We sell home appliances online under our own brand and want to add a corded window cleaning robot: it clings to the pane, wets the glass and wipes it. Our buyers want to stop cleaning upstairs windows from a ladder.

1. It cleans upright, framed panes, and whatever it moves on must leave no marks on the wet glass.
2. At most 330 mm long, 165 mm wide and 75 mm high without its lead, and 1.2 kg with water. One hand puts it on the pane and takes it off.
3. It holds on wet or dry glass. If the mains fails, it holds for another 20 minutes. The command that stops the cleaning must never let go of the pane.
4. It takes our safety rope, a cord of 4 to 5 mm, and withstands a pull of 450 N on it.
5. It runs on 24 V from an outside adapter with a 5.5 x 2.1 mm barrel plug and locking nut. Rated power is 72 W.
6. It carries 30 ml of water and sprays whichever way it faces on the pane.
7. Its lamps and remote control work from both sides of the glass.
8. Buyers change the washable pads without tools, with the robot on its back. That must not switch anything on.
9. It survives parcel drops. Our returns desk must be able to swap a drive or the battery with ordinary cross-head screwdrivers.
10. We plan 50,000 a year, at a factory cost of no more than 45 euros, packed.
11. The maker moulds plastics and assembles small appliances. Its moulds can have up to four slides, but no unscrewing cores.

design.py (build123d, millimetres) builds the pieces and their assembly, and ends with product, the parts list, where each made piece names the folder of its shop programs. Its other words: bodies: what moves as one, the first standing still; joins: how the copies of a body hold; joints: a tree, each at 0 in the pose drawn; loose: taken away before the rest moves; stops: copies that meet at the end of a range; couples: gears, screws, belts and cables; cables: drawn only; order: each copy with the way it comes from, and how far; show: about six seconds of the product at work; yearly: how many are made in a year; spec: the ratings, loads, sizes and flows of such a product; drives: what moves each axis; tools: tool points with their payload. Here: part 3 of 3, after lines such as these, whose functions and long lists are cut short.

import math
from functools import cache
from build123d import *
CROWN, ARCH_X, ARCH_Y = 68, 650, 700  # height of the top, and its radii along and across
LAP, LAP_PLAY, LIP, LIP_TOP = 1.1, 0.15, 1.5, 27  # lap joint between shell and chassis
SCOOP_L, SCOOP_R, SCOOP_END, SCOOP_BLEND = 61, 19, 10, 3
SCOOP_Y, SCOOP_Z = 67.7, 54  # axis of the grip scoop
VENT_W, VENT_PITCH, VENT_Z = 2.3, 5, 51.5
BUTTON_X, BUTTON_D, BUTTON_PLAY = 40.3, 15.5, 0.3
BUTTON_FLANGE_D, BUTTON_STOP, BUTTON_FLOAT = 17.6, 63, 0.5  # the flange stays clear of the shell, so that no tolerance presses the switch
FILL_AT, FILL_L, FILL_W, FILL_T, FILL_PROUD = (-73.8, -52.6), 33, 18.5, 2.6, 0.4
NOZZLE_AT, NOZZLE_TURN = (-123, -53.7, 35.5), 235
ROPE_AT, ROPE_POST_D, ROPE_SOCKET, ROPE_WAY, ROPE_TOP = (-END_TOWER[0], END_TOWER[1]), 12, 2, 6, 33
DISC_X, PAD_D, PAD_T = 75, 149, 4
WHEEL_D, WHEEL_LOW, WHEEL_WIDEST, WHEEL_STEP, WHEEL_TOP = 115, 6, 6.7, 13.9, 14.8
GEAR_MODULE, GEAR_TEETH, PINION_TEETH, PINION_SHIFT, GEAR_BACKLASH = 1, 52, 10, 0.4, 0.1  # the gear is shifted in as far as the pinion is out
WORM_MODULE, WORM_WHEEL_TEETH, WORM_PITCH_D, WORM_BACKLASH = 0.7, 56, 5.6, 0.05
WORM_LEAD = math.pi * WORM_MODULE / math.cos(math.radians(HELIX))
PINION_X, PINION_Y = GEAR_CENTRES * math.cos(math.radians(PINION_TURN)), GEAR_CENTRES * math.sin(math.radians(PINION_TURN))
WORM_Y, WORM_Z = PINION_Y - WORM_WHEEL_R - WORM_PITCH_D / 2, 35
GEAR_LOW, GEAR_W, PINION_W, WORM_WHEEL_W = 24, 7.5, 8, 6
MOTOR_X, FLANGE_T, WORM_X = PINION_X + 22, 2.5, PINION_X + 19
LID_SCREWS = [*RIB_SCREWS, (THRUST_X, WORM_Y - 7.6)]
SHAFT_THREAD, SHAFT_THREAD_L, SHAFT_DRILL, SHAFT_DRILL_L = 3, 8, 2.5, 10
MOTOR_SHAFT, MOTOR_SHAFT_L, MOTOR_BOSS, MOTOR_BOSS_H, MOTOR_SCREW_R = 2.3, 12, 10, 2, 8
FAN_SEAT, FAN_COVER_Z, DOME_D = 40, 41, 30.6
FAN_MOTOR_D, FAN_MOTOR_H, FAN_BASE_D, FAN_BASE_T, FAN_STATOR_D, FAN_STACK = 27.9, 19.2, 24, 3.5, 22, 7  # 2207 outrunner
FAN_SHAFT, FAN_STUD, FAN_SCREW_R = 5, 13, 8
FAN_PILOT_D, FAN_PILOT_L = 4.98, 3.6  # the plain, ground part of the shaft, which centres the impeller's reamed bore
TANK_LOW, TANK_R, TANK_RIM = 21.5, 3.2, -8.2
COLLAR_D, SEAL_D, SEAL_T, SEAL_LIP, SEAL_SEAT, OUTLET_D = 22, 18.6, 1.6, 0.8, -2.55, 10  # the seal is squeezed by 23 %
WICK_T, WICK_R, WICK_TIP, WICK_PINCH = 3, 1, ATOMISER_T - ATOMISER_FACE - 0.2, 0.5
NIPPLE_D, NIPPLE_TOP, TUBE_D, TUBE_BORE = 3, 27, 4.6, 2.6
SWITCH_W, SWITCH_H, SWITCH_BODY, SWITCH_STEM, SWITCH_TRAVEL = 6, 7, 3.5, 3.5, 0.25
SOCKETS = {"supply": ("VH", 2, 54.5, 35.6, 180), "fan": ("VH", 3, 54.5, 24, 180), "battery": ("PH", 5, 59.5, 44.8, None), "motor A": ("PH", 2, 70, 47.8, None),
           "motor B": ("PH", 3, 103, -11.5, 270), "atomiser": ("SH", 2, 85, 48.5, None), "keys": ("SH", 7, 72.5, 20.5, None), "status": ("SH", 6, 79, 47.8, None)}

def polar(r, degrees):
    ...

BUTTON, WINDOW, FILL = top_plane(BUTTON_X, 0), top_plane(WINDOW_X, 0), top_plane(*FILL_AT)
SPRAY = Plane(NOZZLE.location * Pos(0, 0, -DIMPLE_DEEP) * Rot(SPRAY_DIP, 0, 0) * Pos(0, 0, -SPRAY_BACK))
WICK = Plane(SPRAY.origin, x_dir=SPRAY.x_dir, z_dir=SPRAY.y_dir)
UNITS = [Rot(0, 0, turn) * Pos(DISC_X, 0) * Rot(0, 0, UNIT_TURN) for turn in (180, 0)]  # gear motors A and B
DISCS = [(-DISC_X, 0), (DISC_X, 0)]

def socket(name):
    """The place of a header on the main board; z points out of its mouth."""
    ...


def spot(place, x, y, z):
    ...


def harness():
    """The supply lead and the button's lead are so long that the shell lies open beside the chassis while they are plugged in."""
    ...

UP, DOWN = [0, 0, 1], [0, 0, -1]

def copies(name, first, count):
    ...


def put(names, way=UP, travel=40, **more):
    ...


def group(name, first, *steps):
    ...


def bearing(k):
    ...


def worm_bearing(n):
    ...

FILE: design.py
def gear_motor_steps(n):
    unit = UNITS[n - 1]
    out = spot(unit, 1, 0, 0) - spot(unit, 0, 0, 0)
    return [group(f"motor {n}", [f"Drive motor-{n}", f"Drive motor shaft-{n}"], put(f"Worm-{n}", -out, 15)),
            group(f"spindle {n}", f"Output shaft-{n}", put(f"Output gear-{n}", UP, 20), put(bearing(2 * n), UP, 10)),
            group(f"gear motor {n}", f"Gear case-{n}", put(worm_bearing(n), UP, 20), put(bearing(2 * n - 1), UP, 30), put(f"Idler pin-{n}", UP, 30),
                  put(f"@spindle {n}"), put(f"Worm wheel-{n}", UP, 30),
                  put(f"@motor {n}", out, 45, lead=round(WORM_LEAD, 4), at=list(spot(unit, MOTOR_X, WORM_Y, WORM_Z))),
                  put(f"Worm clip-{n}", UP, 15), put(f"Gear lid-{n}", UP, 20), put(copies("Motor screw", 2 * n - 1, 2), -out, 50), put(copies("Lid screw", len(LID_SCREWS) * (n - 1) + 1, len(LID_SCREWS)), UP, 20),
                  put(f"Case seal-{n}", DOWN, 15)),
            group(f"seal {n}", f"Seal foam-{n}", put(f"Felt seal-{n}", DOWN, 10)),
            group(f"wheel {n}", f"Wheel hub-{n}", put(f"Wheel-{n}", UP, 10)),  # moulded over the hub
            group(f"wheel screw {n}", f"Wheel screw-{n}", put(f"Wheel washer-{n}", UP, 10))]


def put_in(steps):
    """Every copy that the steps put in."""
    return [copy for step in steps for copy in (put_in(step["steps"]) if "group" in step else step["put"]) if not copy.startswith("@")]


def disc_body(n):
    return [f"{name}-{n}" for name in ("Output shaft", "Output gear", "Wheel hub", "Wheel", "Wheel washer", "Wheel screw", "Pad ring", "Pad")] + copies("Bearing inner ring", 2 * n - 1, 2)


def made(folder, material, finish, **more):
    return {"folder": folder, "material": material, "finish": finish, **more}


def bought(name, material, finish, grams, **more):
    return {"bought": name, "material": material, "finish": finish, "grams": grams, **more}


def connector(name, series, header, plug, rating, grams):
    return {f"{name} header": bought(f"JST {series} header {header}, {rating}", "polyamide and tinned brass", "#efe9d8 plastic", grams),
            f"{name} plug": bought(f"JST {series} plug {plug}, {rating}", "PA66", "white plastic", round(0.7 * grams, 2))}


def tapped(d, pitch, start, end, male=False):
    return {"male": male, "d": d, "pitch": pitch, "from": list(start), "to": list(end)}


WHITE, BLACK = "#f3f3f7 plastic", "#17171a plastic"
BIG_SCREW, SMALL_SCREW = {"bought": "TAPPING 2.9x9.5"}, {"bought": "TAPPING 2.2x6.5"}
DRIVE_MOTOR = "small brushed DC motor 385 with flux ring, 24 V, 9000 rpm, 10 mN m at 0.46 A"
FAN_MOTOR = "brushless outrunner motor 2207 for blowers, 4 poles, 1600 KV, 0.4 ohm, shaft 5"
WORM_BEARING = "ball bearing 693-ZZ, 3 x 8 x 4"
SWITCH = "tactile switch 6 x 6 x 7, surface mount, 3.5 N"
SIDES = ((1, "A"), (2, "B"))
SWING = 30  # half a step of the walk, in degrees
HEADERS = [f"{name[0].upper()}{name[1:]} header-1" for name in SOCKETS]
PLUGS = [header.replace("header", "plug") for header in HEADERS]
ORDER = [
    *gear_motor_steps(1), *gear_motor_steps(2),
    group("rotor", "Impeller-1", put("Impeller shroud-1", DOWN, 10)),
    group("blower", ["Fan motor base-1", "Fan motor windings-1", "Fan motor bell-1"], put("@rotor", DOWN, 20), put("Impeller nut-1", DOWN, 15)),  # held by the bell
    group("fan unit", "Fan cover-1", put("@blower", DOWN, 25), put(copies("Fan motor screw", 1, 4), UP, 10)),
    group("deck", "Plenum cover-1", put("Plenum gasket-1", DOWN, 10)),
    group("mist", "Atomiser-1", put("Atomiser seal-1", -SPRAY.z_dir, 10)),
    group("sprayer", "Tank-1", {"put": ["Wick-1"], "path": [[round(c, 2) for c in WICK.y_dir * 3.1], [0, 0, 25]]}, put("Tank lid-1", FILL.z_dir, 20),
          put(["Tank breather-1", "Neck gasket-1"], FILL.z_dir, 10), put("@mist", SPRAY.z_dir, 10), put("Atomiser cap-1", SPRAY.z_dir, 10)),
    group("status", "Status board-1", put("Status side header-1", DOWN, 10), put("Status plug-2", [1, 0, 0], 10)),
    group("controller", "Main board-1", put(HEADERS, UP, 10), put("Pressure sensor-1", DOWN, 10)),
    group("keys", "Button board-1", put(["Switch body-1", "Switch plunger-1"], UP, 10), put("Keys side header-1", UP, 10), put("Power button-1", UP, 10), put("Keys plug-2", [-1, 0, 0], 10)),
    group("top", "Shell-1", put("Infrared window-1", WINDOW.z_dir, 10), put(copies("Light guide", 1, 3), DOWN, 45), put("@keys", DOWN, 55), put(copies("Button board screw", 1, 3), DOWN, 45),
          {"put": ["Lead sleeve-1"], "path": [[3.3, 0, 0], [0, 0, -35]]}, put("Cord clamp-1", DOWN, 30), put(copies("Clamp screw", 1, 2), DOWN, 35)),
    *[group(f"mop {n}", f"Pad ring-{n}", put(f"Pad-{n}", DOWN, 15)) for n, _ in SIDES],
    {"put": ["Chassis-1"]},
    put("Status window-1"), put("@status"), put(copies("Status board screw", 1, 2)),
    put("@deck"), put(copies("Plenum screw", 1, 4)),
    put("@gear motor 1"), put("@gear motor 2"), put(copies("Case screw", 1, 6)), put("@fan unit"), put(copies("Fan cover screw", 1, 4)),
    put("@sprayer"), put(copies("Tank screw", 1, 2), UP, 45),
    put("Battery foam-1"), put("Battery-1"), put("Battery strap-1"), put("Pressure tube-1"), put("@controller"), put(copies("Main board screw", 1, 3)),
    *[put(plug, spot(socket(name), 0, 0, 1) - spot(socket(name), 0, 0, 0), 7) for name, plug in zip(SOCKETS, PLUGS)],
    put("@top", UP, 60), put(copies("Shell screw", 1, 8), DOWN, 45), put("Fill plug-1", FILL.z_dir, 15), put("Lead socket-1", [-1, 0, 0], 10),
    *[put(f"@{name} {n}", DOWN, 15) for name in ("seal", "wheel", "wheel screw", "mop") for n, _ in SIDES],
]
MOVING = {
    **{f"disc {side}": disc_body(n) for n, side in SIDES},
    **{f"idler {side}": [f"Worm wheel-{n}"] for n, side in SIDES},
    **{f"worm {side}": [f"Worm-{n}", f"Drive motor shaft-{n}", f"Worm bearing inner ring-{n}", f"Worm clip-{n}"] for n, side in SIDES},
    "fan": ["Fan motor bell-1", "Impeller-1", "Impeller shroud-1", "Impeller nut-1"],
    "button": ["Power button-1", "Switch plunger-1"],
    "plug": ["Fill plug-1"],
}

product = {
    "name": "Twin-disc window cleaning robot",
    "yearly": 50000,
    "pieces": {
        "Shell": made("shell", "ABS", WHITE),
        "Chassis": made("chassis", "ABS", BLACK),
        "Power button": made("power_button", "ABS", "#e6e6ea plastic"),
        "Infrared window": made("infrared_window", "PC", "#8d8c91 plastic"),
        "Light guide": made("light_guide", "PC", "clear"),
        "Status window": made("status_window", "PC", "#55555a plastic"),
        "Fill plug": made("fill_plug", "silicone", "#303035 plastic"),
        "Cord clamp": made("cord_clamp", "ABS", BLACK),
        "Pad": made("pad", "fabric", "#c4c2ca fabric"),
        "Pad ring": made("pad_ring", "ABS", BLACK),
        "Wheel": made("wheel", "ABS", BLACK),
        "Wheel hub": made("wheel_hub", "sintered stainless steel", "stainless steel"),
        "Felt seal": made("felt_seal", "felt", "dark grey felt"),
        "Seal foam": made("seal_foam", "foam", "black foam"),
        "Gear case": made("gear_case", "PA6-GF30", "#3a3a3e plastic"),
        "Gear lid": made("gear_lid", "PA6-GF30", "#3a3a3e plastic"),
        "Output gear": made("output_gear", "PA6", "#e9e2c8 plastic"),
        "Worm wheel": made("worm_wheel", "acetal (POM)", "white plastic"),
        "Worm": made("worm", "free-cutting steel 11SMnPb30", "steel"),
        "Output shaft": made("output_shaft", "stainless steel 303", "stainless steel", threads=[tapped(SHAFT_THREAD, 0.5, (0, 0, 0), (0, 0, SHAFT_THREAD_L))]),
        "Plenum cover": made("plenum_cover", "ABS", "#4a4a4f plastic"),
        "Plenum gasket": made("plenum_gasket", "foam", "black foam"),
        "Fan cover": made("fan_cover", "PA6-GF30", "#3a3a3e plastic"),
        "Impeller": made("impeller", "PA6-GF30", "#d8d4c4 plastic"),
        "Impeller shroud": made("impeller_shroud", "PA6-GF30", "#d8d4c4 plastic"),
        "Tank": made("tank", "ABS", "#cfe0ea plastic"),
        "Tank lid": made("tank_lid", "ABS", "#cfe0ea plastic"),
        "Wick": made("wick", "felt", "white felt"),
        "Neck gasket": made("neck_gasket", "foam", "black foam"),
        "Atomiser seal": made("atomiser_seal", "silicone", "#e8e8e8 plastic"),
        "Atomiser cap": made("atomiser_cap", "ABS", WHITE),
        "Battery foam": made("battery_foam", "foam", "black foam"),
        "Battery strap": made("battery_strap", "ABS", BLACK),
        "Main board": made("main_board", "FR4", "#1f6b3b plastic"),
        "Button board": made("button_board", "FR4", "#1f6b3b plastic"),
        "Status board": made("status_board", "FR4", "#1f6b3b plastic"),
        "Drive motor": bought(DRIVE_MOTOR, "steel", "zinc steel", 86, threads=[tapped(2.5, 0.45, (x, 0, 0), (x, 0, -3)) for x in (MOTOR_SCREW_R, -MOTOR_SCREW_R)]),
        "Drive motor shaft": bought(DRIVE_MOTOR, "steel", "steel", 0.48),
        "Fan motor base": bought(FAN_MOTOR, "aluminium 7075", "black anodised", 4.6,
                                 threads=[tapped(3, 0.5, (*polar(FAN_SCREW_R, 90 * k), 0), (*polar(FAN_SCREW_R, 90 * k), FAN_BASE_T)) for k in range(4)]),
        "Fan motor windings": bought(FAN_MOTOR, "copper on silicon steel", "copper", 13.9),
        "Fan motor bell": bought(FAN_MOTOR, "aluminium and steel", "grey anodised", 14.5,
                                 threads=[tapped(FAN_SHAFT, 0.8, (0, 0, FAN_MOTOR_H + FAN_PILOT_L), (0, 0, FAN_MOTOR_H + FAN_STUD), True)]),
        # The bearings are 688-2RS in stainless steel, whose seals keep the grease in and the suction tight; the seals aren't drawn
        "Bearing inner ring": {"bought": "BEARING 688"},
        "Bearing outer ring": {"bought": "BEARING 688"},
        "Worm bearing inner ring": bought(WORM_BEARING, "bearing steel 100Cr6", "steel", 0.25),
        "Worm bearing outer ring": bought(WORM_BEARING, "bearing steel 100Cr6", "steel", 0.58),
        "Worm clip": {"bought": "DIN6799 2.3"},
        "Idler pin": {"bought": "ISO2338 4x20"},
        "Case seal": {"bought": "ORING 20x1.5"},
        "Atomiser": bought("ultrasonic mesh atomiser disc 16 mm, 110 kHz, 1.5 W", "stainless steel 316 and piezo ceramic", "stainless steel", 0.8),
        "Tank breather": bought("self-adhesive ePTFE vent patch 7.6 x 0.25", "ePTFE", "white plastic", 0.01),
        "Battery": bought("lithium polymer battery pack 4S 14.8 V 650 mAh with protection board and thermistor", "lithium polymer cells", "blue plastic", 62),
        "Pressure sensor": bought("gauge pressure sensor XGZP6859D, -10 to 0 kPa, 3.3 V, port 3 mm", "PPS", "black plastic", 0.4),
        "Pressure tube": bought("silicone tube 2.6 x 4.6", "silicone", "#e8e8e8 plastic", 0.2, tube=TUBE_D),
        "Switch body": bought(SWITCH, "pa6", "black plastic", 0.25),
        "Switch plunger": bought(SWITCH, "pom", "grey plastic", 0.06),
        **connector("Supply", "VH", "S2P-VH", "VHR-2N", "2 pins, 10 A", 1.1),
        **connector("Fan", "VH", "S3P-VH", "VHR-3N", "3 pins, 10 A", 1.6),
        **connector("Battery", "PH", "B5B-PH-SM4", "PHR-5", "5 pins, 2 A each", 0.4),
        **connector("Motor A", "PH", "B2B-PH-SM4", "PHR-2", "2 pins, 2 A", 0.2),
        **connector("Motor B", "PH", "S3B-PH-SM4", "PHR-3", "3 pins, 2 A", 0.27),
        **connector("Atomiser", "SH", "BM02B-SRSS", "SHR-02V", "2 pins, 1 A", 0.06),
        **connector("Keys", "SH", "BM07B-SRSS", "SHR-07V", "7 pins, 1 A", 0.15),
        **connector("Status", "SH", "BM06B-SRSS", "SHR-06V", "6 pins, 1 A", 0.13),
        "Keys side header": bought("JST SH header SM07B-SRSS, 7 pins, side entry, 1 A", "polyamide and tinned brass", "#efe9d8 plastic", 0.15),
        "Status side header": bought("JST SH header SM06B-SRSS, 6 pins, side entry, 1 A", "polyamide and tinned brass", "#efe9d8 plastic", 0.13),
        "Lead sleeve": bought("strain relief sleeve for cord 4.4, hole 6.2", "TPE", "black rubber", 0.6),
        "Lead socket": bought("inline DC socket 5.5 x 2.1 with locking thread, 24 V 5 A", "PVC and brass", "black plastic", 7),
        "Impeller nut": {"bought": "ISO7040 M5"},
        "Motor screw": {"bought": "ISO4762 M2.5x5"},
        "Fan motor screw": {"bought": "ISO7380 M3x5"},
        "Wheel screw": {"bought": "ISO7045 M3x8", "material": "stainless steel A2", "finish": "stainless steel"},
        "Wheel washer": bought("large washer ISO 7093 M3, 3.2 x 9 x 0.8", "stainless steel A2", "stainless steel", 0.35),
        "Main board screw": {"bought": "TAPPING 2.9x13"},
        **{f"{name} screw": BIG_SCREW for name in ("Shell", "Case", "Plenum", "Fan cover", "Clamp")},
        **{f"{name} screw": SMALL_SCREW for name in ("Lid", "Tank", "Button board", "Status board")},
    },
    "bodies": {"disc A": MOVING["disc A"], "chassis": [copy for copy in put_in(ORDER) if not any(copy in body for body in MOVING.values())], **MOVING},
    "joins": [
        *[[f"{a}-{n}", f"{b}-{n}", how] for n, _ in SIDES for a, b, how in (
            ("Worm", "Drive motor shaft", "press"), ("Worm clip", "Worm", "snap"), ("Idler pin", "Gear case", "press"), ("Output gear", "Output shaft", "press"),
            ("Wheel", "Wheel hub", "overmould"), ("Pad ring", "Wheel", "snap"), ("Felt seal", "Seal foam", "glue"),
            ("Wheel screw", "Output shaft", "glue"))],  # on screws, glue is thread locker; none of these passes through ABS
        *[[f"Motor screw-{k}", f"Drive motor-{(k + 1) // 2}", "glue"] for k in range(1, 5)],
        *[[screw, "Fan motor base-1", "glue"] for screw in copies("Fan motor screw", 1, 4)],
        *[[f"Bearing inner ring-{k}", f"Output shaft-{(k + 1) // 2}", "press"] for k in range(1, 5)],
        *[[f"Bearing outer ring-{2 * n - 1}", f"Gear case-{n}", "press"] for n, _ in SIDES],
        *[[f"Seal foam-{n}", "Chassis-1", "glue"] for n, _ in SIDES],
        *[[guide, "Shell-1", "glue"] for guide in copies("Light guide", 1, 3)],
        ["Infrared window-1", "Shell-1", "glue"], ["Status window-1", "Chassis-1", "glue"], ["Battery foam-1", "Chassis-1", "glue"], ["Tank breather-1", "Tank lid-1", "glue"],
        ["Plenum gasket-1", "Plenum cover-1", "glue"], ["Neck gasket-1", "Tank lid-1", "glue"],
        ["Impeller shroud-1", "Impeller-1", "weld"], ["Tank lid-1", "Tank-1", "weld"], ["Atomiser cap-1", "Tank-1", "weld"],
        ["Power button-1", "Switch plunger-1", "press"], ["Pressure tube-1", "Chassis-1", "press"], ["Pressure tube-1", "Pressure sensor-1", "press"],
        ["Switch body-1", "Button board-1", "solder"], ["Keys side header-1", "Button board-1", "solder"], ["Status side header-1", "Status board-1", "solder"],
        *[[part, "Main board-1", "solder"] for part in (*HEADERS, "Pressure sensor-1")],
        # The plugs latch by friction and can be pulled again
        *[[a, b, "press"] for a, b in zip([*PLUGS, "Keys plug-2", "Status plug-2"], [*HEADERS, "Keys side header-1", "Status side header-1"])],
    ],
    "joints": [
        {"name": "disc A", "type": "hinge", "on": "disc A", "moves": "chassis", "at": [*DISCS[0], GEAR_LOW], "axis": DOWN},
        {"name": "disc B", "type": "hinge", "on": "chassis", "moves": "disc B", "at": [*DISCS[1], GEAR_LOW], "axis": UP},
        *[joint for (n, side), unit in zip(SIDES, UNITS) for joint in (
            {"name": f"idler {side}", "type": "hinge", "on": "chassis", "moves": f"idler {side}", "at": list(spot(unit, PINION_X, PINION_Y, WORM_Z)), "axis": UP},
            {"name": f"worm {side}", "type": "hinge", "on": "chassis", "moves": f"worm {side}", "at": list(spot(unit, MOTOR_X, WORM_Y, WORM_Z)),
             "axis": list(spot(unit, -1, 0, 0) - spot(unit, 0, 0, 0))})],
        {"name": "fan", "type": "hinge", "on": "chassis", "moves": "fan", "at": [0, 0, FAN_SEAT], "axis": UP},
        {"name": "button", "type": "slide", "on": "chassis", "moves": "button", "at": [BUTTON_X, 0, BUTTON_STOP], "axis": DOWN, "range": [0, SWITCH_TRAVEL]},
        {"name": "plug", "type": "slide", "on": "chassis", "moves": "plug", "at": list(FILL.origin), "axis": list(FILL.z_dir), "range": [0, 12], "loose": True},
    ],
    # The button's spring and its upper stop are inside the switch.
    "stops": [{"joint": "button", "at": SWITCH_TRAVEL, "between": ["Switch plunger-1", "Switch body-1"]}],
    "couples": [couple for n, side in SIDES for couple in (
        {"follows": f"idler {side}", "drive": f"disc {side}", "ratio": -GEAR_TEETH / PINION_TEETH, "between": [f"Worm wheel-{n}", f"Output gear-{n}"]},
        {"follows": f"worm {side}", "drive": f"idler {side}", "ratio": WORM_WHEEL_TEETH, "between": [f"Worm-{n}", f"Worm wheel-{n}"]})],
    # Discs: 10 mN m x 291 x 0.52 (greased worm 0.545, spur gears 0.96) = 1.5 N m at 26 rpm, against 1.0 to 1.4 for the slipping pad and 0.06 for the felt.
    # The bridges limit the current to 0.66 A, which gives 2.3 N m. The worm doesn't lock; at rest the bridges short the motors.
    # Worm wheel: 15 N on its teeth at 1.5 N m and 24 N at the limit, which bend them by 13 and 20 MPa.
    # Fan: 19,000 rpm gives 2.8 kPa for 8.5 mN m and 1.6 A, or 22 W from the battery, which lasts 23 minutes, or 27 at the 2.4 kPa that is held when the mains fails; 5.6 kPa takes 26,500 rpm, 16.5 mN m and 56 W, from the adapter.
    # The controller raises the suction before each step, and where the gyro tells that the gripping pad slips; it turns the other pad the way that holds the body up.
    "drives": [*[{"joint": f"disc {side}", "by": [f"Drive motor-{n}", f"Drive motor shaft-{n}"], "rated": 1.5, "peak": 2.3, "speed": 155} for n, side in SIDES],
               {"joint": "fan", "by": ["Fan motor base-1", "Fan motor bell-1"], "rated": 0.015, "peak": 0.02, "speed": 159000}],
    "tools": [{"on": "Tank-1", "at": [*FILL_AT, NOZZLE_AT[2]], "payload_kg": 0.03}],
    # Rails
    #   +24V: outside adapter, 24 V 3 A, through the lead to J1 and fuse F1, 6.3 A; it also charges the battery through U2 at 0.15 A.
    #     In work the robot takes 50 W. At the peak of suction it walks at half speed and doesn't charge: 70 W. Both discs at their limit would make it 90 W, so the controller slows them to keep within 72 W.
    #   VBAT: battery, 14.8 V, 1.3 A while it holds the pane, on two pins a pole of J2 with its thermistor, behind fuse F2. Q2 cuts it off unless the controller holds it on.
    #   VM: the adapter through Q11, or else the battery through Q2 and D1, 3 A. +3V3: converter U3, 0.1 A.
    # Loads
    #   Fan motor: bridge U7 on VM, which measures the phase currents, and its controller U10, which holds them under 4 A; three leads to J3.
    #   Drive motors A and B: bridges U5 and U6 on VM, 0.66 A peak, two leads each to J4 and J6.
    #   Atomiser: bridge U9 on VM and L2, two leads to J5; by its current the controller tunes it, and stops it when it runs dry.
    #   Buzzer, gyro U4 and pressure sensor U8 stand on the main board.
    #   Button, upper lamps and receiver: seven leads to J7. Lower lamps and receiver: six leads to J8.
    #   A short press stops both bridges and never the fan; one of 3 s, begun after the cleaning has ended, stops the fan and cuts off the battery once it is let go.
    "cables": harness(),
    "order": ORDER,
    "show": [
        {"move": {"button": SWITCH_TRAVEL}, "seconds": 0.3},
        {"move": {"button": 0, "fan": 1440}, "seconds": 0.7},
        # With +y up the pane, disc B always turns the way that holds the body up
        {"move": {"disc A": -SWING, "disc B": -144, "fan": 3600}, "seconds": 1},
        {"move": {"disc A": SWING, "disc B": -360, "fan": 7200}, "seconds": 1.5},
        {"move": {"disc A": -SWING, "disc B": -576, "fan": 10800}, "seconds": 1.5},
        {"move": {"disc A": 0, "disc B": -720, "fan": 12960}, "seconds": 1},
    ],
    "spec": {"grams": 1000, "size": [None, PAD_D, CROWN], "volts": 24, "watts": 72, "run_hours": 0.33,
             # Each disc is a suction cup of 110 mm: 27 N in work and 53 N at the peak. The rope catches a fall of its own length with 450 N.
             "loads": [*[{"on": f"Wheel-{n}", "newtons": 53, "way": UP} for n, _ in SIDES], *[{"joint": f"disc {side}", "newton_metres": 2.3} for _, side in SIDES],
                       {"on": "Chassis-1", "newtons": 450, "way": [-1, 0, 0], "at": [ROPE_AT[0] + ROPE_POST_D / 2, ROPE_AT[1], LIP_TOP + 2.5]}],
             "flows": [*[{"of": "air", "in": [x / 2, 5, WHEEL_LOW], "out": [VENT_PITCH / 2, SCOOP_R - SCOOP_Y - 1, VENT_Z]} for x, _ in DISCS],
                       {"of": "water", "in": list(spot(FILL.location, 0, 0, TANK_RIM - 1)), "out": list(spot(SPRAY.location, 0, WICK_T, SEAL_SEAT))}]},
}
